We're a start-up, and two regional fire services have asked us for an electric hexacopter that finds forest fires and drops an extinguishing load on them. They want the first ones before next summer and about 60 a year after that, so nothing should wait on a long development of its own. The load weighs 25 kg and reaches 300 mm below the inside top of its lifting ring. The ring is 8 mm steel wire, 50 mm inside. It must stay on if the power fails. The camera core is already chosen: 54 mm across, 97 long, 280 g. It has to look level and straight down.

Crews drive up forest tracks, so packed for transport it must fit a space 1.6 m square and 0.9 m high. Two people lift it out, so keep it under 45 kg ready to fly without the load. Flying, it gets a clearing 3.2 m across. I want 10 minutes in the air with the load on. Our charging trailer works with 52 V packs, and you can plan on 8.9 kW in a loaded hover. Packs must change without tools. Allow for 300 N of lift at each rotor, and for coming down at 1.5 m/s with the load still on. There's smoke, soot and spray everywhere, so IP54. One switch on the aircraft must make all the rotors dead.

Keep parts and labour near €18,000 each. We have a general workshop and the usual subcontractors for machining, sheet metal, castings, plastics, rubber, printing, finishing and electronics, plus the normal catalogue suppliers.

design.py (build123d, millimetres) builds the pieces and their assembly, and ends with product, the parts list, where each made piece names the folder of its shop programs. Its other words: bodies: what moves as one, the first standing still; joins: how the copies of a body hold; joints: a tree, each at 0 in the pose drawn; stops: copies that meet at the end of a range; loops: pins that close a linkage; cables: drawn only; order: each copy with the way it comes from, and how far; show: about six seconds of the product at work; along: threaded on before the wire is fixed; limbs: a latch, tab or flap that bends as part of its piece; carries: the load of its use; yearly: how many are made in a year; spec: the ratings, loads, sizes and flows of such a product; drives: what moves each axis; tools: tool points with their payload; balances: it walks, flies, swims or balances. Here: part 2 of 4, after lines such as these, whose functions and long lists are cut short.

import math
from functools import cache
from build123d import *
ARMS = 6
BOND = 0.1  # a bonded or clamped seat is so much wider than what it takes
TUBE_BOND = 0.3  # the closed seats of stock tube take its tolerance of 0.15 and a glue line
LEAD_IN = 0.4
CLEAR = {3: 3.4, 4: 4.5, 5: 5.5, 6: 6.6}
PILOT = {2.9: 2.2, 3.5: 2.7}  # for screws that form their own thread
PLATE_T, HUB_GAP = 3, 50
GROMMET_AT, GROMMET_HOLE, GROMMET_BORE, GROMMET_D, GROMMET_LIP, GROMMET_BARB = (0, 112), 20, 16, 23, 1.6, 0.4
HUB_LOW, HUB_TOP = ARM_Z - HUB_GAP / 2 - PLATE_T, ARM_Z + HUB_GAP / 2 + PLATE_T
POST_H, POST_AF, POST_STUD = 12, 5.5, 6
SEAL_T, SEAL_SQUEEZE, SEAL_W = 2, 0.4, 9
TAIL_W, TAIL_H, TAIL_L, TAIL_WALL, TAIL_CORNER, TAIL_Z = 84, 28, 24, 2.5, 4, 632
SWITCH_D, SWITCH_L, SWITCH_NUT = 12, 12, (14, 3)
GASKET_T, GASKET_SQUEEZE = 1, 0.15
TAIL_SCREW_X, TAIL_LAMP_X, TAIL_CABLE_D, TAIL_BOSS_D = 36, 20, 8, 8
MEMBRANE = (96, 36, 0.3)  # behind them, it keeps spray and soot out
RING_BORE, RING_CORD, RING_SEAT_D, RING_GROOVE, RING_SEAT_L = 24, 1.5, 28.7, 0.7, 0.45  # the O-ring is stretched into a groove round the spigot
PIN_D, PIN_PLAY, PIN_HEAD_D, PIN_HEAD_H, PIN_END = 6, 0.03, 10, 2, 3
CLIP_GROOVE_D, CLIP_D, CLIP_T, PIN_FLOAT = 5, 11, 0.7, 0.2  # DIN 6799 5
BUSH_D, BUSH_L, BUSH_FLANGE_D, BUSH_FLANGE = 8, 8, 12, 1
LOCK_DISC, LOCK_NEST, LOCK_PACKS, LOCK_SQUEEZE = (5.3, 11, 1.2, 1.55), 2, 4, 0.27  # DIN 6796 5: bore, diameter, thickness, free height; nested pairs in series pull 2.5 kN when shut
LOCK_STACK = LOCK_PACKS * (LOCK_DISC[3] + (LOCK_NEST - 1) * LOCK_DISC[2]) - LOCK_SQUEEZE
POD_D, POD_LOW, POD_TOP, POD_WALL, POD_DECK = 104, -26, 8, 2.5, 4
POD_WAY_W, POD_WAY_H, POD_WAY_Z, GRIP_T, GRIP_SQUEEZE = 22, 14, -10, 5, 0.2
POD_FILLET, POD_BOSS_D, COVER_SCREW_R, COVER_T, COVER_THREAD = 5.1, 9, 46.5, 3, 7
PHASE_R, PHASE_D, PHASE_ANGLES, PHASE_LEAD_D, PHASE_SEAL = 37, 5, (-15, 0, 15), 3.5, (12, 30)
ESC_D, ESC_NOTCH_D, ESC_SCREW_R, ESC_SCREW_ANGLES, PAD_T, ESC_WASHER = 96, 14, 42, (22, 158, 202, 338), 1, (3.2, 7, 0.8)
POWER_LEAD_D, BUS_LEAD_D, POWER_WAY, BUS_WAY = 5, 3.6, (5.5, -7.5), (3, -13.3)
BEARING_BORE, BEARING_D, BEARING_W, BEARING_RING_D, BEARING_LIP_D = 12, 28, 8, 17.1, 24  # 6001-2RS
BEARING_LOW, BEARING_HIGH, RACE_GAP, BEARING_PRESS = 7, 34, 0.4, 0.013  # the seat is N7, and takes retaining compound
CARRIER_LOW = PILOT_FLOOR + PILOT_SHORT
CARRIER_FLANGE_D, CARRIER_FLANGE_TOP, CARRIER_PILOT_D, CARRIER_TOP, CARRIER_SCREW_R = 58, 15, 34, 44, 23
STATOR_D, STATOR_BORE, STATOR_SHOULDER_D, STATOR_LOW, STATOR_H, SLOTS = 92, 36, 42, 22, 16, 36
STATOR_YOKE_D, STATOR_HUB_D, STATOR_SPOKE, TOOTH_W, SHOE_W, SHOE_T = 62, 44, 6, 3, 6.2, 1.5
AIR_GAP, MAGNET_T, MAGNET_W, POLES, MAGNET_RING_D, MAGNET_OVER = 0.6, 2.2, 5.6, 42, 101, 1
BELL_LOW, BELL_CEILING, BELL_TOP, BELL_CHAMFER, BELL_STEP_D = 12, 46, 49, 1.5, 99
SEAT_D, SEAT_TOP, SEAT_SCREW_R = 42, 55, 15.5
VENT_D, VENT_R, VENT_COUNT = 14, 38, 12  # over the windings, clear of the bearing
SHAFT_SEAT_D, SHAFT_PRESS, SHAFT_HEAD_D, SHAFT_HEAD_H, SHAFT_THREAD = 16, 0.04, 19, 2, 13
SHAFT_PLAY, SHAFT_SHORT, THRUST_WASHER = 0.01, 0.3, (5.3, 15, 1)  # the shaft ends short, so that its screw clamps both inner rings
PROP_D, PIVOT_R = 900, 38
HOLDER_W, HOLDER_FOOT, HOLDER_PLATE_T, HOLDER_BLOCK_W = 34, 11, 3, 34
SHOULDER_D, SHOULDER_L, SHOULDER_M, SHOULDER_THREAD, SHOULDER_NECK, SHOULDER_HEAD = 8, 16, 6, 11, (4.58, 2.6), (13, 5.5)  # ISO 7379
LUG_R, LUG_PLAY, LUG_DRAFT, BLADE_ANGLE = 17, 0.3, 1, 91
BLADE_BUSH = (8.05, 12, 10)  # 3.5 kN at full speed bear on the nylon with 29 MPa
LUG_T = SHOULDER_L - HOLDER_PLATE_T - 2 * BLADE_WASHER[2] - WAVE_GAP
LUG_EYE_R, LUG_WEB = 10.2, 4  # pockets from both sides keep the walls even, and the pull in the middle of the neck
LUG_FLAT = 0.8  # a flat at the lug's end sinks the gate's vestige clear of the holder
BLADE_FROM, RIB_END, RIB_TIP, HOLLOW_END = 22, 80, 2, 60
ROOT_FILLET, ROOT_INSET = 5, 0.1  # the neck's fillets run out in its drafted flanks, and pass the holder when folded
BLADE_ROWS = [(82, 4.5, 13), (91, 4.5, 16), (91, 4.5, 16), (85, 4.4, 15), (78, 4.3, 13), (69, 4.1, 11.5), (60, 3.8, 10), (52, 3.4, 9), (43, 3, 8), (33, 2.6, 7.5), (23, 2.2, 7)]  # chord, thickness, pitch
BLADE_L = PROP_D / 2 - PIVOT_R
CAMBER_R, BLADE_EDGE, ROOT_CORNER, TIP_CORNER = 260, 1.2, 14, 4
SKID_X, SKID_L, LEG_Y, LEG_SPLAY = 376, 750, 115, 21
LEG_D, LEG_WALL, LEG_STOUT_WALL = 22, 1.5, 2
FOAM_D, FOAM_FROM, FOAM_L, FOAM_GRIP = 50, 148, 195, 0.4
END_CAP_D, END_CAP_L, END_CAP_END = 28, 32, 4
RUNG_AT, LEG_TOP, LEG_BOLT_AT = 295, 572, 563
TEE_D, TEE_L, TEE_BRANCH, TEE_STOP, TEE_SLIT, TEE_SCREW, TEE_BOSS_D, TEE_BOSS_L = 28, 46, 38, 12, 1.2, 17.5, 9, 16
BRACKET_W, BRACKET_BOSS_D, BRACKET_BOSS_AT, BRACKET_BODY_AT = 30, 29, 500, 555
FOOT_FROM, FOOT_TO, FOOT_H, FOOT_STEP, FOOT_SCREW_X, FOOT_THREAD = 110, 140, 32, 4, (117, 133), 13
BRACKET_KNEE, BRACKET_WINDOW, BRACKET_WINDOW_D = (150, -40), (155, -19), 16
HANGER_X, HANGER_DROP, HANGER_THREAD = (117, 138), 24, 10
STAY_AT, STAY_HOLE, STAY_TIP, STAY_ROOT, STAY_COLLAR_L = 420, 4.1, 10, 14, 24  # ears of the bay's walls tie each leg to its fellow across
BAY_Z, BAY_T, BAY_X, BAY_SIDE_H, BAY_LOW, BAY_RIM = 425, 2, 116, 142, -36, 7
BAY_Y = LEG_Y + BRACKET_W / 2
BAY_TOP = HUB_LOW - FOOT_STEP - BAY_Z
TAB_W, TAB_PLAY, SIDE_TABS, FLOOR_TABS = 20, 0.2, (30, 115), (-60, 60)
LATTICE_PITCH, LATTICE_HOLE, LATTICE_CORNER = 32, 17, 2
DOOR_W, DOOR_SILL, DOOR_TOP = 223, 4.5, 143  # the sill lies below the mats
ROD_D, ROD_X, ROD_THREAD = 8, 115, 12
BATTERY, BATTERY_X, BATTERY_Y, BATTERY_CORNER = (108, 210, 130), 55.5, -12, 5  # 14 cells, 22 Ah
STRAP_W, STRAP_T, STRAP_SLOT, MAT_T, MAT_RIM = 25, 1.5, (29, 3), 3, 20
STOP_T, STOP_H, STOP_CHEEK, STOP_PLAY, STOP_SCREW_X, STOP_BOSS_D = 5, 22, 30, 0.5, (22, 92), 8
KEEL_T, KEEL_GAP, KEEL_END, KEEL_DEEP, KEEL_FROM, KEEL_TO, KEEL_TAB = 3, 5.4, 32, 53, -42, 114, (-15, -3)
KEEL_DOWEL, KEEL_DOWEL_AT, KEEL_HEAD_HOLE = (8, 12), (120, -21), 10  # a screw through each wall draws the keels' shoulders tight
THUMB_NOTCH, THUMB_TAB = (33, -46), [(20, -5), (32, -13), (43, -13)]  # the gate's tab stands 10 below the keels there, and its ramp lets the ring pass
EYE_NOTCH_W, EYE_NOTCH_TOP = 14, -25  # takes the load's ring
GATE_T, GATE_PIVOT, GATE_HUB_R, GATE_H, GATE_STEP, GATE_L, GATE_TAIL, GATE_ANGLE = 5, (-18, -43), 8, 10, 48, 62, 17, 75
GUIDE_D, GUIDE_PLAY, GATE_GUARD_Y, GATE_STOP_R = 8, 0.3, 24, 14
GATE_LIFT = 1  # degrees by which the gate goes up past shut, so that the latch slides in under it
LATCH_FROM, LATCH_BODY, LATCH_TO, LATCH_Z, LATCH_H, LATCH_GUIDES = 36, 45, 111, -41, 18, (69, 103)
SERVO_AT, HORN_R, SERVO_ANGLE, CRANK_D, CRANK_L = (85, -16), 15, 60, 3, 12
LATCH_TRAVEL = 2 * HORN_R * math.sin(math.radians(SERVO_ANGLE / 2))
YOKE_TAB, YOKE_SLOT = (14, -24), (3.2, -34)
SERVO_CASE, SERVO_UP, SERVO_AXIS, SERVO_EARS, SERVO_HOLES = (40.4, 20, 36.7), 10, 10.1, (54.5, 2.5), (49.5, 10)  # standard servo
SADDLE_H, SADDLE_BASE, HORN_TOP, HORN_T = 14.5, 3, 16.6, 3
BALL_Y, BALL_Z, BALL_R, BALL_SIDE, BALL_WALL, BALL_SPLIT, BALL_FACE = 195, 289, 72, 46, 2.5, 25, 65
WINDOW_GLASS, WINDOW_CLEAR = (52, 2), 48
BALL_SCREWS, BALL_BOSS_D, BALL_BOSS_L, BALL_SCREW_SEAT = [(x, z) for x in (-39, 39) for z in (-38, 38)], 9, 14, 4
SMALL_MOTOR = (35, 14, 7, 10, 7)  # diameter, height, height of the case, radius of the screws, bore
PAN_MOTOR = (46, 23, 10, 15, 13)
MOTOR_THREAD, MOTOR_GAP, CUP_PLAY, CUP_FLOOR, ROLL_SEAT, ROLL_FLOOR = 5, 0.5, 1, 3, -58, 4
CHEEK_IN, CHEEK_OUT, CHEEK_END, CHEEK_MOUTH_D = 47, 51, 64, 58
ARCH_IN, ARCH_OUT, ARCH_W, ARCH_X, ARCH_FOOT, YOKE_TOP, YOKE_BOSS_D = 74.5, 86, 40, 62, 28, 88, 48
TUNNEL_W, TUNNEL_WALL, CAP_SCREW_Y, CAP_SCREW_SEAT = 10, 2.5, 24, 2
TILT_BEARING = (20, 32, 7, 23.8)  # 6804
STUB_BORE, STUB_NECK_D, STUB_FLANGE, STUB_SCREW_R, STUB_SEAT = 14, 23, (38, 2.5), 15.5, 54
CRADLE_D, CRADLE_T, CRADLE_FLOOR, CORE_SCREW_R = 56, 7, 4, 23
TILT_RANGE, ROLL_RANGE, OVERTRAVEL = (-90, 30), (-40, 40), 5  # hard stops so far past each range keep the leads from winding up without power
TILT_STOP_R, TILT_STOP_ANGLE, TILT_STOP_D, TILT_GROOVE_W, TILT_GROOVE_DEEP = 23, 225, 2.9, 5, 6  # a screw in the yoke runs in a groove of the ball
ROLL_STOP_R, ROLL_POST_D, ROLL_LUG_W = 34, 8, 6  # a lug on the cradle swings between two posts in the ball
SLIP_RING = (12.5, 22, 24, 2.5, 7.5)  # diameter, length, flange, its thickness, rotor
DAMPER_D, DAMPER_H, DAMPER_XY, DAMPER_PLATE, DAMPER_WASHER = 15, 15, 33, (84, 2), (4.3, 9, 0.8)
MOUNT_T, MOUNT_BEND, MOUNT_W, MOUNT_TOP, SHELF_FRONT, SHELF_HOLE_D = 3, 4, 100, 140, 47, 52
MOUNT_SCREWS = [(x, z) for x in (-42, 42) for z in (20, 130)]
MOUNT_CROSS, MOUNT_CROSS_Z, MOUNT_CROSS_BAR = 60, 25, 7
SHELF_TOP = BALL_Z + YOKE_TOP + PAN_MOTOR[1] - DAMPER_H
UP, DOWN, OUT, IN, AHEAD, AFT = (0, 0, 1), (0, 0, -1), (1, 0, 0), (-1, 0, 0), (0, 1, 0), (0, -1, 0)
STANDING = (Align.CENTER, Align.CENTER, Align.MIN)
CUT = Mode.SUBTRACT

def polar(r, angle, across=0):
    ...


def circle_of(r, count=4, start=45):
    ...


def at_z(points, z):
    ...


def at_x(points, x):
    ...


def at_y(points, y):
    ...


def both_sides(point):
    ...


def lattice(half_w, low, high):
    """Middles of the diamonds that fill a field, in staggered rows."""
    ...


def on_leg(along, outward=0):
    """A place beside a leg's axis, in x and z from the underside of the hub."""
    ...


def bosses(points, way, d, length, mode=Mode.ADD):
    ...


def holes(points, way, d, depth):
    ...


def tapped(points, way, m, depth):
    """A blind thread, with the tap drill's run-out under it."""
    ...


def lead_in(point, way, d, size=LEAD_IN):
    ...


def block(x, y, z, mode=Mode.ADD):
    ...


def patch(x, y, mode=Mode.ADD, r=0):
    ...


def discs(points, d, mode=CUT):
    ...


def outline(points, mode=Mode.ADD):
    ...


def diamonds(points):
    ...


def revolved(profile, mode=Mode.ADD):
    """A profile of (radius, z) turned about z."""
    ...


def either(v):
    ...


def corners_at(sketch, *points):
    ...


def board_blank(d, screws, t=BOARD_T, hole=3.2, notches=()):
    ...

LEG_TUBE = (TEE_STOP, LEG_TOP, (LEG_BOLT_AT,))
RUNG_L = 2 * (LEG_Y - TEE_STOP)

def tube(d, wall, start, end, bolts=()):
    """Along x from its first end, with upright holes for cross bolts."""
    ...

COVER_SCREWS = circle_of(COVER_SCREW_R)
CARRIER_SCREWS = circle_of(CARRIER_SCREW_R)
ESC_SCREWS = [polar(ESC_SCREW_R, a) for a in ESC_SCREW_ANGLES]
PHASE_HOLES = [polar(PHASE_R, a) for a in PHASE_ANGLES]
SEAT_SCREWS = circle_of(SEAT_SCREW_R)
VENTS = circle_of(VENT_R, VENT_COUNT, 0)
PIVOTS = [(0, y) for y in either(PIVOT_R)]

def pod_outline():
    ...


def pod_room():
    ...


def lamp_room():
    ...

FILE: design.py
@cache
def make_lead_grommet():
    """Pushed into the pod's cable way, it squeezes the leads. It comes out with them, and their slack lets the cover down until the plugs are in reach."""
    with BuildPart() as grommet:
        with BuildSketch():
            with Locations((0, POD_WAY_Z)):
                RectangleRounded(POD_WAY_W + GRIP_SQUEEZE, POD_WAY_H + GRIP_SQUEEZE, POD_FILLET)
            discs(both_sides(POWER_WAY), POWER_LEAD_D)
            discs([BUS_WAY], BUS_LEAD_D)
        extrude(amount=GRIP_T)
    return grommet.part


@cache
def make_phase_seal():
    """Under the deck, it seals the motor's leads and keeps them off the edges of their holes."""
    with BuildPart() as seal:
        with BuildSketch():
            with Locations((PHASE_R, 0)):
                RectangleRounded(*PHASE_SEAL, POD_FILLET)
            discs(PHASE_HOLES, PHASE_LEAD_D)
        extrude(amount=SEAL_T)
    return seal.part


@cache
def make_pod_gasket():
    with BuildPart() as gasket:
        with BuildSketch():
            add(pod_outline())
            add(pod_room(), mode=CUT)
            add(lamp_room(), mode=CUT)
            discs(COVER_SCREWS, CLEAR[3])
        extrude(amount=GASKET_T)
    return gasket.part


@cache
def make_pod_cover():
    with BuildPart() as cover:
        with BuildSketch():
            add(pod_outline())
            discs(COVER_SCREWS, CLEAR[3])
            discs(ESC_SCREWS, 3)
        extrude(amount=COVER_T)
    return cover.part


@cache
def make_thermal_pad():
    return board_blank(ESC_D + 1, ESC_SCREWS, PAD_T, ESC_WASHER[1] + 0.4, COVER_SCREWS)


@cache
def make_speed_controller():
    return board_blank(ESC_D, ESC_SCREWS, notches=COVER_SCREWS)


def carrier_profile():
    c, pilot, seat, top = LEAD_IN, CARRIER_PILOT_D / 2 - 0.02, STATOR_BORE / 2 - 0.02, BEARING_HIGH + BEARING_W
    bore = (BEARING_D - BEARING_PRESS) / 2
    outside = [(pilot - c, CARRIER_LOW), (pilot, CARRIER_LOW + c), (pilot, POD_TOP), (CARRIER_FLANGE_D / 2, POD_TOP), (CARRIER_FLANGE_D / 2, CARRIER_FLANGE_TOP),
               (STATOR_SHOULDER_D / 2 - 2, CARRIER_FLANGE_TOP), (STATOR_SHOULDER_D / 2 - 2, STATOR_LOW), (seat, STATOR_LOW), (seat, CARRIER_TOP - c), (seat - c, CARRIER_TOP)]
    inside = [(BEARING_LIP_D / 2, CARRIER_TOP), (BEARING_LIP_D / 2, top), (bore, top), (bore, CARRIER_LOW + c), (bore + c, CARRIER_LOW)]
    return outside + inside


@cache
def make_bearing_carrier():
    with BuildPart() as carrier:
        revolved(carrier_profile())
        holes(at_z(CARRIER_SCREWS, POD_TOP), UP, 4, CARRIER_FLANGE_TOP - POD_TOP)
    return carrier.part


def ring_profile(bore, d, h):
    return [(bore / 2, 0), (d / 2, 0), (d / 2, h), (bore / 2, h)]


def ring(bore, d, h):
    with BuildPart() as part:
        revolved(ring_profile(bore, d, h))
    return part.part


BEARING_SPACER = (BEARING_LIP_D, BEARING_D - 0.1, BEARING_HIGH - BEARING_LOW - BEARING_W)
SHAFT_SPACER = (BEARING_BORE + 0.1, SHAFT_SEAT_D, BEARING_SPACER[2])
SHAFT_END = BEARING_LOW + SHAFT_SHORT


@cache
def make_bearing_spacer():
    return ring(*BEARING_SPACER)


@cache
def make_shaft_spacer():
    return ring(*SHAFT_SPACER)


def bell_profile():
    r, c, shoulder, seat = POD_D / 2, LEAD_IN, STATOR_LOW + STATOR_H + MAGNET_OVER, MAGNET_RING_D / 2
    outside = [(r, BELL_LOW), (r, BELL_TOP - BELL_CHAMFER), (r - BELL_CHAMFER, BELL_TOP), (SEAT_D / 2, BELL_TOP), (SEAT_D / 2, SEAT_TOP), (SHAFT_SEAT_D / 2, SEAT_TOP)]
    inside = [(SHAFT_SEAT_D / 2, BELL_CEILING), (BELL_STEP_D / 2, BELL_CEILING), (BELL_STEP_D / 2, shoulder), (seat, shoulder), (seat, BELL_LOW + c), (seat + c, BELL_LOW)]
    return outside + inside


@cache
def make_motor_bell():
    with BuildPart() as bell:
        revolved(bell_profile())
        holes(at_z(SEAT_SCREWS, SEAT_TOP), DOWN, 4, SEAT_TOP - BELL_CEILING)
        holes(at_z(VENTS, BELL_TOP), DOWN, VENT_D, BELL_TOP - BELL_CEILING)
    return bell.part


def shaft_profile():
    c, r, seat, head, shoulder = LEAD_IN, (BEARING_BORE - SHAFT_PLAY) / 2, (SHAFT_SEAT_D + SHAFT_PRESS) / 2, SHAFT_HEAD_D / 2 - 0.02, BEARING_HIGH + BEARING_W
    top = SEAT_TOP + SHAFT_HEAD_H
    return [(0, SHAFT_END), (r - c, SHAFT_END), (r, SHAFT_END + c), (r, shoulder), (seat - c, shoulder), (seat, shoulder + c), (seat, SEAT_TOP), (head, SEAT_TOP), (head, top - c), (head - c, top), (0, top)]


@cache
def make_motor_shaft():
    with BuildPart() as shaft:
        revolved(shaft_profile())
        tapped([(0, 0, SHAFT_END)], UP, 5, SHAFT_THREAD)
    return shaft.part


# Propellers

HOLDER_H = HOLDER_FOOT + SHOULDER_L - HOLDER_PLATE_T


@cache
def make_blade_holder():
    with BuildPart() as holder:
        with BuildSketch():
            SlotCenterToCenter(2 * PIVOT_R, HOLDER_W, rotation=90)
        extrude(amount=HOLDER_FOOT)
        block(either(HOLDER_BLOCK_W / 2), either(PIVOT_R - LUG_R - LUG_PLAY), (0, HOLDER_H))
        holes([(0, 0, 0)], UP, SHAFT_HEAD_D, HOLDER_H)
        holes(at_z(SEAT_SCREWS, 0), UP, CLEAR[4], HOLDER_H)
        holes(at_z(PIVOTS, 0), UP, SHOULDER_M, HOLDER_FOOT)
    return holder.part


@cache
def make_blade_plate():
    with BuildPart() as plate:
        with BuildSketch():
            SlotCenterToCenter(2 * PIVOT_R, HOLDER_W, rotation=90)
            Circle(SHAFT_SEAT_D / 2, mode=CUT)
            discs(SEAT_SCREWS, CLEAR[4])
            discs(PIVOTS, SHOULDER_D + 0.1)
        extrude(amount=HOLDER_PLATE_T)
    return plate.part


BLADE_STATIONS = [BLADE_FROM + (BLADE_L - BLADE_FROM) * k / (len(BLADE_ROWS) - 1) for k in range(len(BLADE_ROWS))]


def camber(y, pitch):
    return y * math.tan(math.radians(pitch)) - y * y / (2 * CAMBER_R)


def aerofoil(x, chord, thickness, pitch):
    """A cambered section, thickest a third behind its leading edge at +y."""
    steps = [(1 - math.cos(math.pi * k / 8)) / 2 for k in range(9)]
    half = [BLADE_EDGE / 2 + (thickness - BLADE_EDGE) / 2 * math.sin(math.pi * u ** 0.63) for u in steps]
    upper, lower = ([Vector(x, chord * (0.5 - u), camber(chord * (0.5 - u), pitch) + s * h) for u, h in zip(steps, half)] for s in (1, -1))
    return Wire([Edge.make_spline(upper, parameters=steps), Edge.make_line(upper[-1], lower[-1]), Edge.make_spline(lower, parameters=steps), Edge.make_line(lower[0], upper[0])])


def root_hollow():
    """The room inside the lug's rim, which runs on into the blade as two ribs."""
    side = LUG_R - LUG_WEB
    with BuildSketch() as plan:
        outline([(0, -side), (BLADE_FROM, -side), (HOLLOW_END, -RIB_TIP), (HOLLOW_END, RIB_TIP), (BLADE_FROM, side), (0, side)])
        fillet([v for v in plan.vertices() if v.X > 0], 1)
        Circle(side)
    return plan.sketch


def root_blend():
    """Twists the lug's web into the aerofoil without a step, and rounds both corners of the neck."""
    chord = BLADE_ROWS[0][0]
    web = Wire.make_polygon([(0, y * chord / 2, z * LUG_WEB / 2) for y, z in ((1, 1), (-1, 1), (-1, -1), (1, -1))])
    with BuildPart() as blend:
        add(Solid.make_loft([web, aerofoil(BLADE_FROM, *BLADE_ROWS[0])]))
        with BuildSketch():
            for side in either(1):
                patch((-LUG_R, BLADE_FROM), (side * (LUG_R - ROOT_INSET), side * chord), r=ROOT_FILLET)
            Circle(LUG_EYE_R - 1)
        extrude(amount=chord, both=True, mode=CUT)
    return blend.part


@cache
def make_left_blade():
    """Turns counter-clockwise from above; with its fellow it lifts 103 N at 2,750 rpm and 197 N at 3,800."""
    with BuildPart() as lug:
        with BuildSketch():
            Circle(LUG_R)
            patch((-LUG_R, LUG_FLAT - LUG_R), either(LUG_R), CUT)
            outline([(0, -LUG_R), (BLADE_FROM, -LUG_R), (RIB_END, -RIB_TIP), (RIB_END, RIB_TIP), (BLADE_FROM, LUG_R), (0, LUG_R)])
        extrude(amount=LUG_T / 2, taper=LUG_DRAFT)
        split(bisect_by=Plane((BLADE_FROM, 0, LUG_T / 2), z_dir=(LUG_T / 2 - RIB_TIP / 2, 0, RIB_END - BLADE_FROM)), keep=Keep.BOTTOM)
        extrude(root_hollow(), amount=LUG_T, dir=UP, taper=-LUG_DRAFT, mode=CUT)
        with BuildSketch():
            Circle(LUG_R - LUG_WEB + 0.5)
            patch((0, LUG_R), either(LUG_R), CUT)
        extrude(amount=LUG_WEB / 2)
        with BuildSketch():
            Circle(LUG_EYE_R)
        extrude(amount=LUG_T / 2, taper=LUG_DRAFT)
        mirror(about=Plane.XY)
        Cylinder((BLADE_BUSH[1] + BOND) / 2, LUG_T, mode=CUT)
    with BuildPart() as blade:
        add(Solid.make_loft([aerofoil(x, *row) for x, row in zip(BLADE_STATIONS, BLADE_ROWS)]))
        with BuildSketch() as corners:
            for x, chord, size, way in ((BLADE_FROM, BLADE_ROWS[0][0], ROOT_CORNER, 1), (BLADE_L, BLADE_ROWS[-1][0], TIP_CORNER, -1)):
                for side in (-1, 1):
                    with Locations((x, side * chord / 2)):
                        Rectangle(1.8 * size, 1.8 * size)
                    discs([(x + way * (1.4 * size - 1), side * (chord / 2 - 1.1 * size))], 3 * size)
        extrude(amount=BLADE_ROWS[0][0], both=True, mode=CUT)
        add(root_blend())
        add(lug.part)
    return blade.part


@cache
def make_right_blade():
    with BuildPart() as blade:
        add(make_left_blade().mirror(Plane.XZ))
    return blade.part


# Landing gear

LEG_WAY = (-math.sin(math.radians(LEG_SPLAY)), 0, math.cos(math.radians(LEG_SPLAY)))
HANGERS = [(x, -HANGER_DROP) for x in HANGER_X]


def bracket_side():
    half = BRACKET_W / 2
    shoulder = on_leg(BRACKET_BODY_AT, half)
    top = (shoulder[0] + (FOOT_STEP + shoulder[1]) * math.tan(math.radians(LEG_SPLAY)), -FOOT_STEP)
    with BuildSketch() as side:
        outline([(FOOT_FROM, 0), (FOOT_TO, 0), (FOOT_TO + FOOT_STEP / 2, -FOOT_STEP), top, shoulder, on_leg(BRACKET_BODY_AT, -half), BRACKET_KNEE, (FOOT_FROM, -FOOT_H)])
        fillet(corners_at(side, top, BRACKET_KNEE, (FOOT_FROM, -FOOT_H)), 6)
        fillet(corners_at(side, (FOOT_TO + FOOT_STEP / 2, -FOOT_STEP)), POD_FILLET)
    return side.sketch


@cache
def make_leg_bracket():
    half = BRACKET_W / 2
    with BuildPart() as bracket:
        with BuildSketch(Plane.XZ):
            add(bracket_side())
            discs([BRACKET_WINDOW], BRACKET_WINDOW_D)
        extrude(amount=half, both=True)
        bosses(at_y([on_leg(BRACKET_BOSS_AT)], 0), LEG_WAY, BRACKET_BOSS_D, BRACKET_BODY_AT - BRACKET_BOSS_AT)
        holes(at_y([on_leg(BRACKET_BOSS_AT)], 0), LEG_WAY, LEG_D + TUBE_BOND, LEG_TOP - BRACKET_BOSS_AT)
        lead_in(at_y([on_leg(BRACKET_BOSS_AT)], 0)[0], LEG_WAY, LEG_D + TUBE_BOND)
        holes(at_y([on_leg(LEG_BOLT_AT)], -half), AHEAD, CLEAR[4], BRACKET_W)
        tapped([(x, 0, 0) for x in FOOT_SCREW_X], DOWN, 5, FOOT_THREAD)
        tapped(at_y(HANGERS, -half), AHEAD, 4, HANGER_THREAD)
        tapped(at_y(HANGERS, half), AFT, 4, HANGER_THREAD)
    return bracket.part


@cache
def make_leg():
    with BuildPart() as leg:
        add(tube(LEG_D, LEG_STOUT_WALL, *LEG_TUBE))
        holes([(STAY_AT - LEG_TUBE[0], 0, LEG_D)], DOWN, STAY_HOLE, 2 * LEG_D)
    return leg.part


@cache
def make_stay_collar():
    """Seats the leg on an ear of the bay; their bolt crosses the leg on its neutral axis."""
    with BuildPart() as collar:
        Cylinder(TEE_D / 2, STAY_COLLAR_L)
        bosses([(0, -BRACKET_W / 2, 0)], AHEAD, STAY_COLLAR_L / 2, BRACKET_W)
        Cylinder((LEG_D + TUBE_BOND) / 2, STAY_COLLAR_L, mode=CUT)
        holes([(0, -BRACKET_W / 2, 0)], AHEAD, CLEAR[4], BRACKET_W)
    return collar.part


@cache
def make_rung():
    return tube(LEG_D, LEG_WALL, 0, RUNG_L)


@cache
def make_skid():
    return tube(LEG_D, LEG_WALL, 0, SKID_L)


FOAM_WALL = (FOAM_D - LEG_D + FOAM_GRIP) / 2


@cache
def make_skid_sleeve():
    return tube(FOAM_D, FOAM_WALL, 0, FOAM_L)


TEE_SCREWS = both_sides((TEE_SCREW, TEE_SCREW))


@cache
def make_tee():
    """Slit through its branch, so that two screws draw it shut on both tubes."""
    with BuildPart() as tee:
        bosses([(0, -TEE_L / 2, 0)], AHEAD, TEE_D, TEE_L)
        bosses([(0, 0, 0)], UP, TEE_D - 1, TEE_BRANCH)
        with BuildSketch(Plane.YZ):
            patch(either(TEE_SCREW + TEE_BOSS_D / 2), (0, TEE_SCREW + TEE_BOSS_D / 2), r=TEE_BOSS_D / 2)
        extrude(amount=TEE_BOSS_L / 2, both=True)
        holes([(0, -TEE_L / 2, 0)], AHEAD, LEG_D + BOND, TEE_L)
        holes([(0, 0, TEE_STOP)], UP, LEG_D + BOND, TEE_BRANCH)
        holes([(0, 0, 0)], UP, LEG_D - 4 * LEG_WALL, TEE_BRANCH)
        block(either(TEE_SLIT / 2), either(TEE_L), (0, TEE_BRANCH), CUT)
        holes(at_x(TEE_SCREWS, 0), OUT, 3.8, TEE_D)
        holes(at_x(TEE_SCREWS, 0), IN, PILOT[3.5], TEE_D)
    return tee.part


# Bay

ROD_AT = both_sides((ROD_X, -ROD_D / 2))
WALL_HANGERS = [(s * x, HUB_LOW + z - BAY_Z) for s in (-1, 1) for x, z in HANGERS]
STAYS = both_sides((on_leg(STAY_AT)[0], on_leg(STAY_AT)[1] + HUB_LOW - BAY_Z))
FRONT_LATTICE = [p for p in lattice(BAY_X - LATTICE_HOLE, LATTICE_PITCH * 0.7, BAY_SIDE_H - BAY_RIM) if all(math.dist(p, q) > LATTICE_HOLE for q in MOUNT_SCREWS)]


def bay_wall_outline():
    side, ear, neck = BAY_X + BAY_T + BAY_RIM, HANGER_X[1] + BAY_RIM, HUB_LOW - BAY_Z - HANGER_DROP - BAY_RIM
    tip, stay = STAYS[1][0] + STAY_TIP, STAYS[1][1]
    half = [(side / 4, BAY_LOW), (side, stay - STAY_ROOT), (tip, stay - STAY_TIP), (tip, stay + STAY_TIP), (side, stay + STAY_ROOT), (side, neck - HANGER_DROP), (ear, neck), (ear, BAY_TOP)]
    with BuildSketch() as face:
        outline(half + [(-x, z) for x, z in half[::-1]])
        fillet(face.vertices(), BAY_RIM)
        discs([*ROD_AT, *WALL_HANGERS, (0, KEEL_DOWEL_AT[1])], CLEAR[4])
        discs(STAYS, STAY_HOLE)
        for s in (-1, 1):
            for z in SIDE_TABS:
                patch((s * (BAY_X - TAB_PLAY / 2), s * (BAY_X + BAY_T + TAB_PLAY / 2)), (z - TAB_W / 2, z + TAB_W / 2 + TAB_PLAY), CUT)
            patch((s * (KEEL_GAP - TAB_PLAY) / 2, s * (KEEL_GAP / 2 + KEEL_T + TAB_PLAY / 2)), (KEEL_TAB[0], KEEL_TAB[1] + TAB_PLAY), CUT)
        for x in FLOOR_TABS:
            patch((x - (TAB_W + TAB_PLAY) / 2, x + (TAB_W + TAB_PLAY) / 2), (0, BAY_T + TAB_PLAY), CUT)
    return face.sketch


@cache
def make_bay_front():
    with BuildPart() as wall:
        with BuildSketch():
            add(bay_wall_outline())
            discs(MOUNT_SCREWS, CLEAR[4])
            diamonds(FRONT_LATTICE)
        extrude(amount=BAY_T)
    return wall.part


@cache
def make_bay_rear():
    with BuildPart() as wall:
        with BuildSketch():
            add(bay_wall_outline())
            patch(either(DOOR_W / 2), (DOOR_SILL, DOOR_TOP), CUT, BATTERY_CORNER)
        extrude(amount=BAY_T)
    return wall.part


@cache
def make_bay_side():
    with BuildPart() as side:
        with BuildSketch():
            patch(either(BAY_Y), (0, BAY_SIDE_H))
            for z in SIDE_TABS:
                patch(either(BAY_Y + BAY_T), (z - TAB_W / 2, z + TAB_W / 2))
            diamonds(lattice(BAY_Y - LATTICE_HOLE, LATTICE_PITCH * 0.7, BAY_SIDE_H - LATTICE_PITCH * 0.7))
        extrude(amount=BAY_T)
    return side.part


PACK_X = BATTERY_X + BATTERY[0] / 2
PACK_REAR, PACK_FRONT = (BATTERY_Y + y for y in either(BATTERY[1] / 2))
STRAP_SLOTS = [(x, y) for x in either(BATTERY_X) for y in (PACK_REAR - STRAP_SLOT[1] / 2, PACK_FRONT + STRAP_SLOT[1] / 2)]
STOP_SCREWS = [p for x in STOP_SCREW_X for p in both_sides((x, PACK_FRONT + STOP_BOSS_D / 2))]
FLOOR_LATTICE = [p for p in lattice(BAY_X - 2 * LATTICE_HOLE, LATTICE_HOLE - BAY_Y, BAY_Y - LATTICE_HOLE)
                 if abs(p[0]) > LATTICE_HOLE and all(math.dist(p, q) > LATTICE_PITCH * 0.8 for q in STRAP_SLOTS) and all(math.dist(p, q) > LATTICE_HOLE for q in STOP_SCREWS)]


@cache
def make_bay_floor():
    with BuildPart() as floor:
        with BuildSketch():
            Rectangle(2 * BAY_X, 2 * BAY_Y)
            for x in FLOOR_TABS:
                patch((x - TAB_W / 2, x + TAB_W / 2), either(BAY_Y + BAY_T))
            with Locations(*STRAP_SLOTS):
                RectangleRounded(*STRAP_SLOT, 1, mode=CUT)
            discs(STOP_SCREWS, CLEAR[3])
            diamonds(FLOOR_LATTICE)
        extrude(amount=BAY_T)
    return floor.part


@cache
def make_battery_stop():
    """The packs are pushed home between its cheeks, and strapped against it."""
    inner, outer, mouth = PACK_X + STOP_PLAY, BAY_X - STOP_PLAY, PACK_FRONT - STOP_CHEEK
    half = [(outer, PACK_FRONT + STOP_T), (outer, mouth), (outer - 2, mouth), (inner, mouth + STOP_CHEEK / 2), (inner, PACK_FRONT)]
    with BuildPart() as stop:
        with BuildSketch():
            outline(half + [(-x, y) for x, y in half[::-1]])
            for x, y in STOP_SCREWS:
                patch((x - STOP_BOSS_D, x + STOP_BOSS_D), (PACK_FRONT, PACK_FRONT + STOP_BOSS_D), r=2)
            patch(either(BATTERY_X - BATTERY[0] / 2 - STOP_PLAY), (mouth, PACK_FRONT + STOP_T / 2), r=0.9)
            for x in either(BATTERY_X):
                patch((x - STRAP_SLOT[0] / 2, x + STRAP_SLOT[0] / 2), (mouth, PACK_FRONT + STRAP_T + STOP_PLAY), CUT)
        extrude(amount=STOP_H)
        holes(at_z(STOP_SCREWS, 0), UP, PILOT[2.9], STOP_H)
    return stop.part


@cache
def make_battery_mat():
    with BuildPart() as mat:
        with BuildSketch():
            RectangleRounded(*BATTERY[:2], BATTERY_CORNER)
            RectangleRounded(BATTERY[0] - 2 * MAT_RIM, BATTERY[1] - 2 * MAT_RIM, BATTERY_CORNER, mode=CUT)
        extrude(amount=MAT_T)
    return mat.part


@cache
def make_tie_rod():
    with BuildPart() as rod:
        bosses([(-BAY_Y, 0, 0)], OUT, ROD_D, 2 * BAY_Y)
        tapped([(-BAY_Y, 0, 0)], OUT, 4, ROD_THREAD)
        tapped([(BAY_Y, 0, 0)], IN, 4, ROD_THREAD)
    return rod.part


# Release

def from_gate(r, angle, across=0):
    dy, dz = polar(r, angle, across)
    return (GATE_PIVOT[0] + dy, GATE_PIVOT[1] + dz)


GUIDES = [GATE_PIVOT, from_gate(GATE_STOP_R, 180 - GATE_ANGLE, -(GUIDE_D + GATE_H) / 2), from_gate(GATE_GUARD_Y - GATE_PIVOT[0], GATE_LIFT, (GATE_H + GUIDE_D) / 2), *[(y, LATCH_Z) for y in LATCH_GUIDES]]
SERVO_MIDDLE = SERVO_AXIS - SERVO_CASE[0] / 2
EAR_HOLES = [(SERVO_MIDDLE + x, y) for x in either(SERVO_HOLES[0] / 2) for y in either(SERVO_HOLES[1] / 2)]
SERVO_SCREWS = [(SERVO_AT[0] + x, SERVO_AT[1] + y) for x, y in EAR_HOLES]
HORN_START = -90 - SERVO_ANGLE / 2
CRANK_AT = tuple(a + b for a, b in zip(SERVO_AT, polar(HORN_R, HORN_START)))
GUIDE = (CLEAR[4], GUIDE_D, KEEL_GAP)


@cache
def make_keel():
    slant = KEEL_DEEP - KEEL_END
    with BuildPart() as keel:
        with BuildSketch() as face:
            belly = [(-BAY_Y, -KEEL_END), (KEEL_FROM - slant, -KEEL_END), (KEEL_FROM, -KEEL_DEEP), (KEEL_TO, -KEEL_DEEP), (BAY_Y, -KEEL_END)]
            outline([(-BAY_Y, 0), *belly, (BAY_Y, 0)])
            fillet(corners_at(face, *belly[1:4]), 2 * KEEL_T)
            patch(either(BAY_Y + BAY_T), KEEL_TAB)
            patch(either(EYE_NOTCH_W / 2), (EYE_NOTCH_TOP, -2 * KEEL_DEEP), CUT, EYE_NOTCH_W / 2 - 1)
            patch((-EYE_NOTCH_W / 2, THUMB_NOTCH[0]), (THUMB_NOTCH[1], -2 * KEEL_DEEP), CUT, KEEL_T)
            discs(both_sides(KEEL_DOWEL_AT), KEEL_DOWEL[0] + TAB_PLAY)
            with Locations((SERVO_AT[0], CRANK_AT[1] - 1)):
                SlotCenterToCenter(LATCH_TRAVEL + 2, 2 * CRANK_D + 1, mode=CUT)
            discs(GUIDES, CLEAR[4])
            discs(SERVO_SCREWS, 3)
        extrude(amount=KEEL_T)
    return keel.part


@cache
def make_release_gate():
    with BuildPart() as gate:
        with BuildSketch() as face:
            nose = [*THUMB_TAB, (GATE_STEP, 0), (GATE_L, 0), (GATE_L, GATE_H / 2)]
            outline([(-GATE_TAIL, -GATE_H / 2), *nose, (-GATE_TAIL, GATE_H / 2)])
            fillet(face.vertices(), 1.5)
            Circle(GATE_HUB_R)
            Circle((GUIDE_D + GUIDE_PLAY) / 2, mode=CUT)
        extrude(amount=GATE_T)
    return gate.part


@cache
def make_release_latch():
    low, high = LATCH_Z - LATCH_H / 2, LATCH_Z + LATCH_H / 2
    with BuildPart() as latch:
        with BuildSketch() as face:
            outline([(LATCH_FROM, low), (LATCH_TO, low), (LATCH_TO, high), (LATCH_BODY, high), (LATCH_BODY, GATE_PIVOT[1]), (LATCH_FROM, GATE_PIVOT[1])])
            fillet(face.vertices(), 1.5)
            patch((CRANK_AT[0] - YOKE_TAB[0] / 2, CRANK_AT[0] + YOKE_TAB[0] / 2), (LATCH_Z, YOKE_TAB[1]), r=2)
            patch((CRANK_AT[0] - YOKE_SLOT[0] / 2, CRANK_AT[0] + YOKE_SLOT[0] / 2), (YOKE_SLOT[1], 0), CUT, 1.5)
            with Locations(*[(y - LATCH_TRAVEL / 2, LATCH_Z) for y in LATCH_GUIDES]):
                SlotCenterToCenter(LATCH_TRAVEL, GUIDE_D + GUIDE_PLAY, mode=CUT)
        extrude(amount=GATE_T)
    return latch.part


@cache
def make_release_guide():
    return ring(*GUIDE)

@cache
def make_servo_saddle():
    with BuildPart() as saddle:
        with BuildSketch():
            with Locations((SERVO_MIDDLE, 0)):
                RectangleRounded(SERVO_EARS[0] + 3, SERVO_CASE[1], 2)
        extrude(amount=SADDLE_H)
        block((SERVO_MIDDLE - SERVO_CASE[0] / 2 - 0.3, SERVO_AXIS + 0.3), either(SERVO_CASE[1]), (SADDLE_BASE / 2, SADDLE_H), CUT)
        block(either(SERVO_AXIS + 0.3), (-SERVO_CASE[1], SERVO_CASE[1] / 4), (0, SADDLE_H), CUT)
        holes(at_z(EAR_HOLES, 0), UP, CLEAR[3], SADDLE_H)
    return saddle.part


# Gimbal

DAMPERS = [(x, y) for x in either(DAMPER_XY) for y in either(DAMPER_XY)]
SMALL_SCREWS, PAN_SCREWS = circle_of(SMALL_MOTOR[3]), circle_of(PAN_MOTOR[3])
STUB_SCREWS, CORE_SCREWS = circle_of(STUB_SCREW_R, 3, 270), circle_of(CORE_SCREW_R, 3, 90)
CAP_SCREWS = both_sides((CAP_SCREW_Y, 0))
TILT_SEAT = CHEEK_IN - SMALL_MOTOR[1]
TILT_STOP = (-STUB_SEAT, *polar(TILT_STOP_R, TILT_STOP_ANGLE))
ROLL_POSTS = both_sides(polar(ROLL_STOP_R, 90 + ROLL_RANGE[1] + OVERTRAVEL, (ROLL_LUG_W + ROLL_POST_D) / 2))
MOUNT_BACK = BAY_Y + BAY_T - BALL_Y
MOUNT_RISE = BAY_Z - SHELF_TOP


def mount_cross():
    """Four windows that leave a diagonal cross."""
    with BuildSketch() as cross:
        Rectangle(MOUNT_CROSS, MOUNT_CROSS)
        Rectangle(2 * MOUNT_CROSS, MOUNT_CROSS_BAR, rotation=45, mode=CUT)
        Rectangle(2 * MOUNT_CROSS, MOUNT_CROSS_BAR, rotation=-45, mode=CUT)
        fillet(cross.vertices(), LATTICE_CORNER)
    return cross.sketch


@cache
def make_gimbal_mount():
    """One bend; the origin is on the shelf's top, on the pan axis."""
    with BuildPart() as mount:
        with BuildSketch(Plane.YZ) as side:
            inner, outer = (MOUNT_BACK + MOUNT_T, 0), (MOUNT_BACK, -MOUNT_T)
            outline([outer, (SHELF_FRONT, -MOUNT_T), (SHELF_FRONT, 0), inner, (inner[0], MOUNT_RISE + MOUNT_TOP), (MOUNT_BACK, MOUNT_RISE + MOUNT_TOP)])
            fillet(corners_at(side, inner), MOUNT_BEND)
            fillet(corners_at(side, outer), MOUNT_BEND + MOUNT_T)
        extrude(amount=MOUNT_W / 2, both=True)
        fillet([e for e in mount.edges() if abs(e.length - MOUNT_T) < 1e-6 and (e.center().Y > 0 or e.center().Z > MOUNT_TOP)], 2 * MOUNT_BEND)
        holes([(0, 0, 0)], DOWN, SHELF_HOLE_D, MOUNT_T)
        holes(at_z(DAMPERS, 0), DOWN, CLEAR[4], MOUNT_T)
        with BuildSketch(Plane.XZ.offset(-MOUNT_BACK)):
            with Locations((0, MOUNT_RISE + MOUNT_CROSS_Z)):
                add(mount_cross())
            discs([(x, MOUNT_RISE + z) for x, z in MOUNT_SCREWS], CLEAR[4], Mode.ADD)
            discs([(0, MOUNT_RISE + KEEL_DOWEL_AT[1])], KEEL_HEAD_HOLE, Mode.ADD)
        extrude(amount=-MOUNT_T, mode=CUT)
    return mount.part


@cache
def make_damper_plate():
    with BuildPart() as plate:
        with BuildSketch():
            RectangleRounded(DAMPER_PLATE[0], DAMPER_PLATE[0], DAMPER_PLATE[0] / 2 - DAMPER_XY)
            Circle(PAN_MOTOR[4] / 2, mode=CUT)
            discs(DAMPERS, CLEAR[4])
            discs(PAN_SCREWS, CLEAR[3])
        extrude(amount=DAMPER_PLATE[1])
    return plate.part


def ball_zone(r, x0, x1):
    """A slice of a sphere between two planes across x."""
    with BuildPart() as zone:
        with BuildSketch(Plane.XZ):
            Circle(r)
            patch((x0, x1), (0, -2 * r), Mode.INTERSECT)
        revolve(axis=Axis.X)
    return zone.part


def arch(inner, outer, x0, x1, foot):
    """A band over the ball that runs down into both cheeks."""
    with BuildSketch(Plane.XZ) as band:
        Circle(outer)
        patch(either(x1), (foot, 2 * outer), Mode.INTERSECT)
        with BuildSketch(mode=CUT):
            Circle(inner)
            Rectangle(2 * x0, 2 * outer, mode=Mode.INTERSECT)
    return band.sketch


@cache
def make_gimbal_yoke():
    with BuildPart() as yoke:
        extrude(arch(ARCH_IN, ARCH_OUT, CHEEK_IN, ARCH_X, ARCH_FOOT), amount=ARCH_W / 2, both=True)
        bosses([(0, 0, ARCH_IN + 1)], UP, YOKE_BOSS_D, YOKE_TOP - ARCH_IN - 1)
        for s in (-1, 1):
            add(ball_zone(BALL_R, s * CHEEK_IN, s * CHEEK_END))
            add(ball_zone(BALL_R - BALL_WALL, s * CHEEK_OUT, s * (CHEEK_END - BALL_WALL)), mode=CUT)
            holes([(s * CHEEK_OUT, 0, 0)], (s, 0, 0), CHEEK_MOUTH_D, BALL_R)
            bosses(at_x(CAP_SCREWS, s * CHEEK_OUT), (s, 0, 0), TAIL_BOSS_D, CHEEK_END - CHEEK_OUT)
            holes(at_x(CAP_SCREWS, s * CHEEK_END), (-s, 0, 0), PILOT[2.9], CHEEK_END - CHEEK_OUT - 2)
        extrude(arch(ARCH_IN + TUNNEL_WALL, ARCH_OUT - TUNNEL_WALL, CHEEK_OUT, ARCH_X - TUNNEL_WALL, ARCH_FOOT), amount=TUNNEL_W / 2, both=True, mode=CUT)
        holes([(0, 0, YOKE_TOP)], DOWN, SLIP_RING[4] + BOND, YOKE_TOP - ARCH_IN - TUNNEL_WALL - 1)
        holes(at_z(PAN_SCREWS, YOKE_TOP), DOWN, CLEAR[3], YOKE_TOP)
        holes(at_z(PAN_SCREWS, YOKE_TOP - ROLL_FLOOR), DOWN, CLEAR[6], YOKE_TOP)
        holes(at_x(SMALL_SCREWS, CHEEK_OUT), IN, CLEAR[3], CHEEK_OUT)
        holes([(CHEEK_OUT, 0, 0)], IN, SMALL_MOTOR[4], CHEEK_OUT)
        bosses([(-STUB_SEAT, 0, 0)], OUT, STUB_FLANGE[0] + 1, STUB_SEAT - CHEEK_OUT)
        holes([(-STUB_SEAT, 0, 0)], OUT, STUB_NECK_D + 2 * BOND, STUB_SEAT)
        holes(at_x(STUB_SCREWS, -STUB_SEAT), OUT, PILOT[2.9], STUB_SEAT)
        bosses([TILT_STOP], OUT, TAIL_BOSS_D, STUB_SEAT - CHEEK_OUT)
        holes([TILT_STOP], OUT, PILOT[TILT_STOP_D], STUB_SEAT)
    return yoke.part


@cache
def make_yoke_cap():
    with BuildPart() as cap:
        add(ball_zone(BALL_R, CHEEK_END, 2 * BALL_R))
        holes([(CHEEK_END, 0, 0)], OUT, 2 * CAP_SCREW_Y - TAIL_BOSS_D - 2, BALL_WALL)
        holes(at_x(CAP_SCREWS, CHEEK_END), OUT, CLEAR[3], BALL_R)
        holes(at_x(CAP_SCREWS, CHEEK_END + CAP_SCREW_SEAT), OUT, CLEAR[6], BALL_R)
    return cap.part


def stub_profile():
    c, r, neck, flange = LEAD_IN, TILT_BEARING[0] / 2, STUB_NECK_D / 2, STUB_FLANGE[0] / 2
    shoulder = STUB_SEAT - BALL_SIDE
    end = shoulder + TILT_BEARING[2]
    return [(STUB_BORE / 2, -STUB_FLANGE[1]), (flange, -STUB_FLANGE[1]), (flange, 0), (neck, 0), (neck, shoulder), (r, shoulder), (r, end - c), (r - c, end), (STUB_BORE / 2, end)]


@cache
def make_tilt_stub():
    with BuildPart() as stub:
        revolved(stub_profile())
        holes(at_z(STUB_SCREWS, 0), DOWN, CLEAR[3], STUB_FLANGE[1])
    return stub.part


def tilt_groove(wall=0):
    """The stop screw's track in the ball's side, or with a wall the rib behind it."""
    past = OVERTRAVEL - math.degrees((TILT_GROOVE_W - TILT_STOP_D) / 2 / TILT_STOP_R)
    with BuildSketch(Plane.YZ.offset(-BALL_SIDE)) as groove:
        with BuildLine(mode=Mode.PRIVATE):
            track = CenterArc((0, 0), TILT_STOP_R, TILT_STOP_ANGLE - TILT_RANGE[1] - past, TILT_RANGE[1] - TILT_RANGE[0] + 2 * past)
        SlotArc(track, TILT_GROOVE_W + 2 * wall)
    return groove.sketch


@cache
def ball_shell():
    """The whole ball with its bosses, before it is parted into back and face."""
    bore, d, w, _ = TILT_BEARING
    cup = SMALL_MOTOR[0] + 2 * CUP_PLAY
    with BuildPart() as room:
        add(ball_zone(BALL_R - BALL_WALL, BALL_WALL - BALL_SIDE, BALL_SIDE - BALL_WALL))
        block(either(BALL_R), (ROLL_SEAT, BALL_FACE - 2 * BALL_WALL + 1), either(BALL_R), Mode.INTERSECT)
        holes([(TILT_SEAT - CUP_FLOOR, 0, 0)], OUT, cup + 2 * BALL_WALL, BALL_R)
        holes([(w + 2 - BALL_SIDE, 0, 0)], IN, d + 2 * CUP_FLOOR, BALL_R)
        holes(at_y(BALL_SCREWS, BALL_SPLIT - BALL_BOSS_L), AHEAD, BALL_BOSS_D + 1, BALL_R)
        extrude(tilt_groove(BALL_WALL), amount=w + 2, dir=OUT, mode=CUT)
        holes(at_y(ROLL_POSTS, ROLL_SEAT), AHEAD, ROLL_POST_D, SMALL_MOTOR[1] + CRADLE_T)
    with BuildPart() as ball:
        add(ball_zone(BALL_R, -BALL_SIDE, BALL_SIDE))
        block(either(BALL_R), (BALL_FACE, BALL_R), either(BALL_R), CUT)
        add(room.part, mode=CUT)
        holes([(TILT_SEAT, 0, 0)], OUT, cup, BALL_R)
        holes(at_x(SMALL_SCREWS, TILT_SEAT), IN, CLEAR[3], CUP_FLOOR)
        holes([(w - BALL_SIDE, 0, 0)], IN, d + BOND, BALL_R)
        holes([(0, 0, 0)], IN, d - 4, BALL_R)
        extrude(tilt_groove(), amount=TILT_GROOVE_DEEP, dir=OUT, mode=CUT)
        holes(at_y(SMALL_SCREWS, ROLL_SEAT), AFT, CLEAR[3], BALL_R)
        holes(at_y(SMALL_SCREWS, ROLL_SEAT - ROLL_FLOOR), AFT, CLEAR[6], BALL_R)
        holes([(0, 0, 0)], AHEAD, WINDOW_CLEAR, BALL_R)
        holes([(0, BALL_FACE, 0)], AFT, WINDOW_GLASS[0] + 2 * BOND, WINDOW_GLASS[1])
        holes(at_y(BALL_SCREWS, BALL_SPLIT), AFT, PILOT[2.9], BALL_BOSS_L - 2)
        holes(at_y(BALL_SCREWS, BALL_SPLIT), AHEAD, CLEAR[3], BALL_R)
        holes(at_y(BALL_SCREWS, BALL_SPLIT + BALL_SCREW_SEAT), AHEAD, CLEAR[6], BALL_R)
    return ball.part


@cache
def make_ball_back():
    with BuildPart() as back:
        add(ball_shell())
        block(either(BALL_R), (BALL_SPLIT, 2 * BALL_R), either(2 * BALL_R), CUT)
    return back.part


@cache
def make_ball_face():
    with BuildPart() as face:
        add(ball_shell())
        block(either(BALL_R), (BALL_SPLIT, -2 * BALL_R), either(2 * BALL_R), CUT)
    return face.part


@cache
def make_camera_cradle():
    with BuildPart() as cradle:
        revolved(ring_profile(SMALL_MOTOR[4], CRADLE_D, CRADLE_T))
        block(either(ROLL_LUG_W / 2), (-CORE_SCREW_R, -ROLL_STOP_R - ROLL_POST_D / 2), (0, CRADLE_T))
        holes(at_z(SMALL_SCREWS + CORE_SCREWS, 0), UP, CLEAR[3], CRADLE_T)
        holes(at_z(SMALL_SCREWS, CRADLE_FLOOR), UP, CLEAR[6], CRADLE_T)
    return cradle.part


# Standard parts, to their standards' sizes

CAP_HEADS = {3: (5.5, 3, 2.5), 4: (7, 4, 3), 5: (8.5, 5, 4)}  # ISO 4762: diameter, height, key
COUNTERSUNK_KEYS = {4: 2.5}  # ISO 10642
BUTTON_HEADS = {3: (5.7, 1.65, 2), 4: (7.6, 2.2, 2.5), 5: (9.5, 2.75, 3)}  # ISO 7380
PAN_HEADS = {2.9: (5.5, 2.4), 3.5: (6.6, 2.9)}
SCREWS = {  # those in metal take medium threadlocker
    "ISO7380 M3x6": ["Shell screw", "Speed controller screw", "Canopy screw", "Power board screw", "Battery socket screw", "Mast screw", "Pan case screw", "Tilt rotor screw"],
    "ISO7380 M3x8": ["Cam seat screw", "Pan rotor screw", "Tilt case screw", "Roll case screw", "Roll rotor screw"],
    "ISO7380 M3x10": ["Cover screw"],
    "ISO7380 M3x12": ["Core screw"],
    "ISO4762 M3x20": ["Servo screw"],
    "ISO7380 M4x6": ["Upper damper screw"],
    "ISO7380 M4x8": ["Lower damper screw"],
    "ISO10642 M4x10": ["Lower socket screw", "Upper socket screw"],
    "ISO7380 M4x10": ["Tie rod screw", "Hanger screw"],
    "ISO7380 M4x12": ["Mount screw"],
    "ISO7380 M4x16": ["Keel end screw"],
    "ISO7380 M4x20": ["Keel screw"],
    "ISO4762 M4x50": ["Inner tube bolt", "Outer tube bolt"],
    "ISO4762 M4x10": ["Carrier screw"],
    "ISO4762 M4x20": ["Clamp screw"],
    "ISO4762 M4x35": ["Holder screw"],
    "ISO4762 M4x40": ["Leg bolt", "Stay bolt"],
    "ISO4762 M5x12": ["Thrust screw"],
    "ISO4762 M5x14": ["Foot screw"],
    "ISO7380 M5x25": ["Lock screw"],  # with a locking patch, so that it keeps its setting
    "TAPPING 2.9x9.5": ["Tail screw", "Yoke cap screw", "Stub screw"],
    "TAPPING 2.9x13": ["Ball screw", "Battery stop screw", "Tilt stop screw"],
    "TAPPING 3.5x16": ["Tee screw"],
}
NUTS = {4: (7, 3.2, 5), 6: (10, 3.2, 3.2)}  # across flats, height of the hexagon, whole height


def key_socket(key, top, depth):
    with BuildSketch(Plane.XY.offset(top)) as hexagon:
        RegularPolygon(key / 2, 6, major_radius=False)
    extrude(hexagon.sketch, amount=-depth, mode=CUT)


def shank(m, length):
    return [(0, -length), (0.39 * m, -length), (m / 2, 0.12 * m - length), (m / 2, 0)]


@cache
def make_cap_screw(m, length):
    d, h, key = CAP_HEADS[m]
    with BuildPart() as screw:
        revolved([*shank(m, length), (d / 2, 0), (d / 2, 0.9 * h), (0.45 * d, h), (0, h)])
        key_socket(key, h, 0.55 * h)
    return screw.part


@cache
def make_button_screw(m, length):
    d, h, key = BUTTON_HEADS[m]
    with BuildPart() as screw:
        revolved([*shank(m, length), (d / 2, 0), (d / 2, 0.15 * h), (0.42 * d, 0.6 * h), (0.24 * d, h), (0, h)])
        key_socket(key, h, 0.6 * h)
    return screw.part


@cache
def make_countersunk_screw(m, length):
    r = 1.12 * m
    with BuildPart() as screw:
        revolved([*shank(m, length)[:3], (m / 2, m / 2 - r), (r, 0), (0, 0)])
        key_socket(COUNTERSUNK_KEYS[m], 0, 0.4 * m)
    return screw.part


@cache
def make_tapping_screw(m, length):
    d, h = PAN_HEADS[m]
    with BuildPart() as screw:
        revolved([(0, -length), (0.1 * m, -length), (m / 2, 0.8 * m - length), (m / 2, 0), (d / 2, 0), (d / 2, 0.55 * h), (d / 3, h), (0, h)])
        block(either(d / 4), either(m / 10), (h / 2, h), CUT)
        block(either(m / 10), either(d / 4), (h / 2, h), CUT)
    return screw.part


def make_screw(name):
    standard, size = next(key for key, names in SCREWS.items() if name in names).split()
    m, length = (float(v) for v in size.lstrip("M").split("x"))
    return {"ISO4762": make_cap_screw, "ISO7380": make_button_screw, "ISO10642": make_countersunk_screw, "TAPPING": make_tapping_screw}[standard](m, length)


@cache
def make_nut(m):
    flats, hexagon, h = NUTS[m]
    with BuildPart() as nut:
        with BuildSketch():
            RegularPolygon(flats / 2, 6, major_radius=False)
        extrude(amount=hexagon)
        bosses([(0, 0, 0)], UP, 0.94 * flats, h)
        holes([(0, 0, 0)], UP, m, h)
    return nut.part


@cache
def make_ring(bore, d, h):
    return ring(bore, d, h)


@cache
def make_dowel(d, length):
    with BuildPart() as dowel:
        Cylinder(d / 2, length, align=STANDING)
        chamfer(dowel.edges().filter_by(GeomType.CIRCLE), d / 10)
    return dowel.part


@cache
def make_cross_dowel():
    with BuildPart() as dowel:
        Cylinder(KEEL_DOWEL[0] / 2, KEEL_DOWEL[1])
        chamfer(dowel.edges().filter_by(GeomType.CIRCLE), LEAD_IN)
        holes([(-KEEL_DOWEL[0], 0, 0)], OUT, 4, 2 * KEEL_DOWEL[0])
    return dowel.part


@cache
def make_lock_spring():
    """Packs of nested disc springs, rim to rim, as they sit with the lever shut."""
    bore, d, disc, _ = LOCK_DISC
    t, h, land = LOCK_NEST * disc, LOCK_STACK / LOCK_PACKS, 0.5
    pairs = [2 * h * n for n in range(LOCK_PACKS // 2)]
    outside = [p for z in pairs for p in ((bore / 2 + land, z), (d / 2, z + h - t), (d / 2, z + h + t))]
    inside = [p for z in pairs[::-1] for p in ((bore / 2, z + 2 * h - t), (d / 2 - land, z + h), (bore / 2, z + t))]
    with BuildPart() as stack:
        revolved([(bore / 2, 0), *outside, (bore / 2 + land, LOCK_STACK), (bore / 2, LOCK_STACK), *inside])
    return stack.part


@cache
def make_post():
    with BuildPart() as post:
        with BuildSketch():
            RegularPolygon(POST_AF / 2, 6, major_radius=False)
        extrude(amount=POST_H)
        bosses([(0, 0, 0)], DOWN, 3, POST_STUD)
        holes([(0, 0, POST_H)], DOWN, 3, POST_STUD)
    return post.part


@cache
def make_grommet():
    bore, hole, lip, foot = GROMMET_BORE / 2, GROMMET_HOLE / 2, GROMMET_D / 2, -2 * PLATE_T
    with BuildPart() as grommet:
        revolved([(bore, foot), (hole - GROMMET_BARB, foot), (hole + GROMMET_BARB, -PLATE_T), (hole, -PLATE_T), (hole, 0), (lip, 0), (lip, GROMMET_LIP), (bore, GROMMET_LIP)])
    return grommet.part


@cache
def make_hinge_bush():
    with BuildPart() as bush:
        revolved([(PIN_D / 2, BUSH_FLANGE - BUSH_L), (BUSH_D / 2 - 0.3, BUSH_FLANGE - BUSH_L), (BUSH_D / 2, BUSH_FLANGE - BUSH_L + 0.5), (BUSH_D / 2, 0), (BUSH_FLANGE_D / 2, 0), (BUSH_FLANGE_D / 2, BUSH_FLANGE), (PIN_D / 2, BUSH_FLANGE)])
    return bush.part


@cache
def make_pin_clip():
    with BuildPart() as clip:
        with BuildSketch():
            Circle(CLIP_D / 2)
            Circle(CLIP_GROOVE_D / 2, mode=CUT)
            patch(either(0.41 * CLIP_GROOVE_D), (0, CLIP_D), CUT)
        extrude(amount=CLIP_T)
    return clip.part


@cache
def make_fold_ring():
    with BuildPart() as seal:
        Torus((RING_BORE + RING_CORD) / 2, RING_CORD / 2)
    return seal.part


@cache
def make_blade_screw():
    (neck, neck_l), (head, head_h) = SHOULDER_NECK, SHOULDER_HEAD
    with BuildPart() as screw:
        revolved([*shank(SHOULDER_M, SHOULDER_THREAD)[:3], (SHOULDER_M / 2, -neck_l), (neck / 2, -neck_l), (neck / 2, 0), (SHOULDER_D / 2, 0), (SHOULDER_D / 2, SHOULDER_L), (head / 2, SHOULDER_L), (head / 2, SHOULDER_L + head_h), (0, SHOULDER_L + head_h)])
        key_socket(4, SHOULDER_L + head_h, 3.3)
    return screw.part


@cache
def make_lamp():
    with BuildPart() as lamp:
        revolved([(0, 0), (2.9, 0), (2.9, 1), (2.5, 1), (2.5, 6.1), (2.1, 7.4), (1.2, 8.3), (0, 8.6)])
        block(either(1.5), either(0.25), (-4, 0))
    return lamp.part


@cache
def make_arming_switch():
    with BuildPart() as switch:
        r = SWITCH_D / 2
        revolved([(0, -SWITCH_L), (r - 1, -SWITCH_L), (r - 1, 3 - SWITCH_L), (r, 3 - SWITCH_L), (r, 0), (r + 1.5, 0), (r + 1.5, 0.7), (r + 0.7, 1.5), (r - 1.5, 1.5), (r - 1.5, 2.5), (0, 2.5)])
    return switch.part


@cache
def make_switch_nut():
    with BuildPart() as nut:
        with BuildSketch():
            RegularPolygon(SWITCH_NUT[0] / 2, 6, major_radius=False)
            Circle(SWITCH_D / 2, mode=CUT)
        extrude(amount=-SWITCH_NUT[1])
    return nut.part


@cache
def make_vent_membrane():
    with BuildPart() as membrane:
        with BuildSketch():
            RectangleRounded(*MEMBRANE[:2], TAIL_CORNER)
        extrude(amount=-MEMBRANE[2])
    return membrane.part


@cache
def make_end_cap():
    with BuildPart() as cap:
        bosses([(END_CAP_END, 0, 0)], IN, END_CAP_D, END_CAP_L)
        fillet(cap.faces().sort_by(Axis.X)[-1].edges(), 2)
        holes([(0, 0, 0)], IN, LEG_D - FOAM_GRIP, END_CAP_L)
    return cap.part


@cache
def make_damper():
    with BuildPart() as damper:
        revolved([(0, 0), (DAMPER_D / 2, 0), (DAMPER_D / 2, 2), (DAMPER_D / 3, DAMPER_H / 2), (DAMPER_D / 2, DAMPER_H - 2), (DAMPER_D / 2, DAMPER_H), (0, DAMPER_H)])
        holes([(0, 0, 0)], UP, 4, MOTOR_THREAD)
        holes([(0, 0, DAMPER_H)], DOWN, 4, MOTOR_THREAD)
    return damper.part


# Units as sold

@cache
def make_stator_stack():
    with BuildPart() as stack:
        with BuildSketch():
            Circle(STATOR_YOKE_D / 2)
            Circle(STATOR_YOKE_D / 2 - TOOTH_W - 1, mode=CUT)
            Circle(STATOR_HUB_D / 2)
            with PolarLocations((STATOR_HUB_D + STATOR_YOKE_D) / 4 - 1, ARMS):
                Rectangle((STATOR_YOKE_D - STATOR_HUB_D) / 2, STATOR_SPOKE)
            with PolarLocations((STATOR_YOKE_D + STATOR_D) / 4 - 1, SLOTS):
                Rectangle((STATOR_D - STATOR_YOKE_D) / 2, TOOTH_W)
            with PolarLocations((STATOR_D - SHOE_T) / 2 - 0.1, SLOTS):
                Rectangle(SHOE_T, SHOE_W)
            Circle(STATOR_BORE / 2, mode=CUT)
        extrude(amount=STATOR_H)
    return stack.part
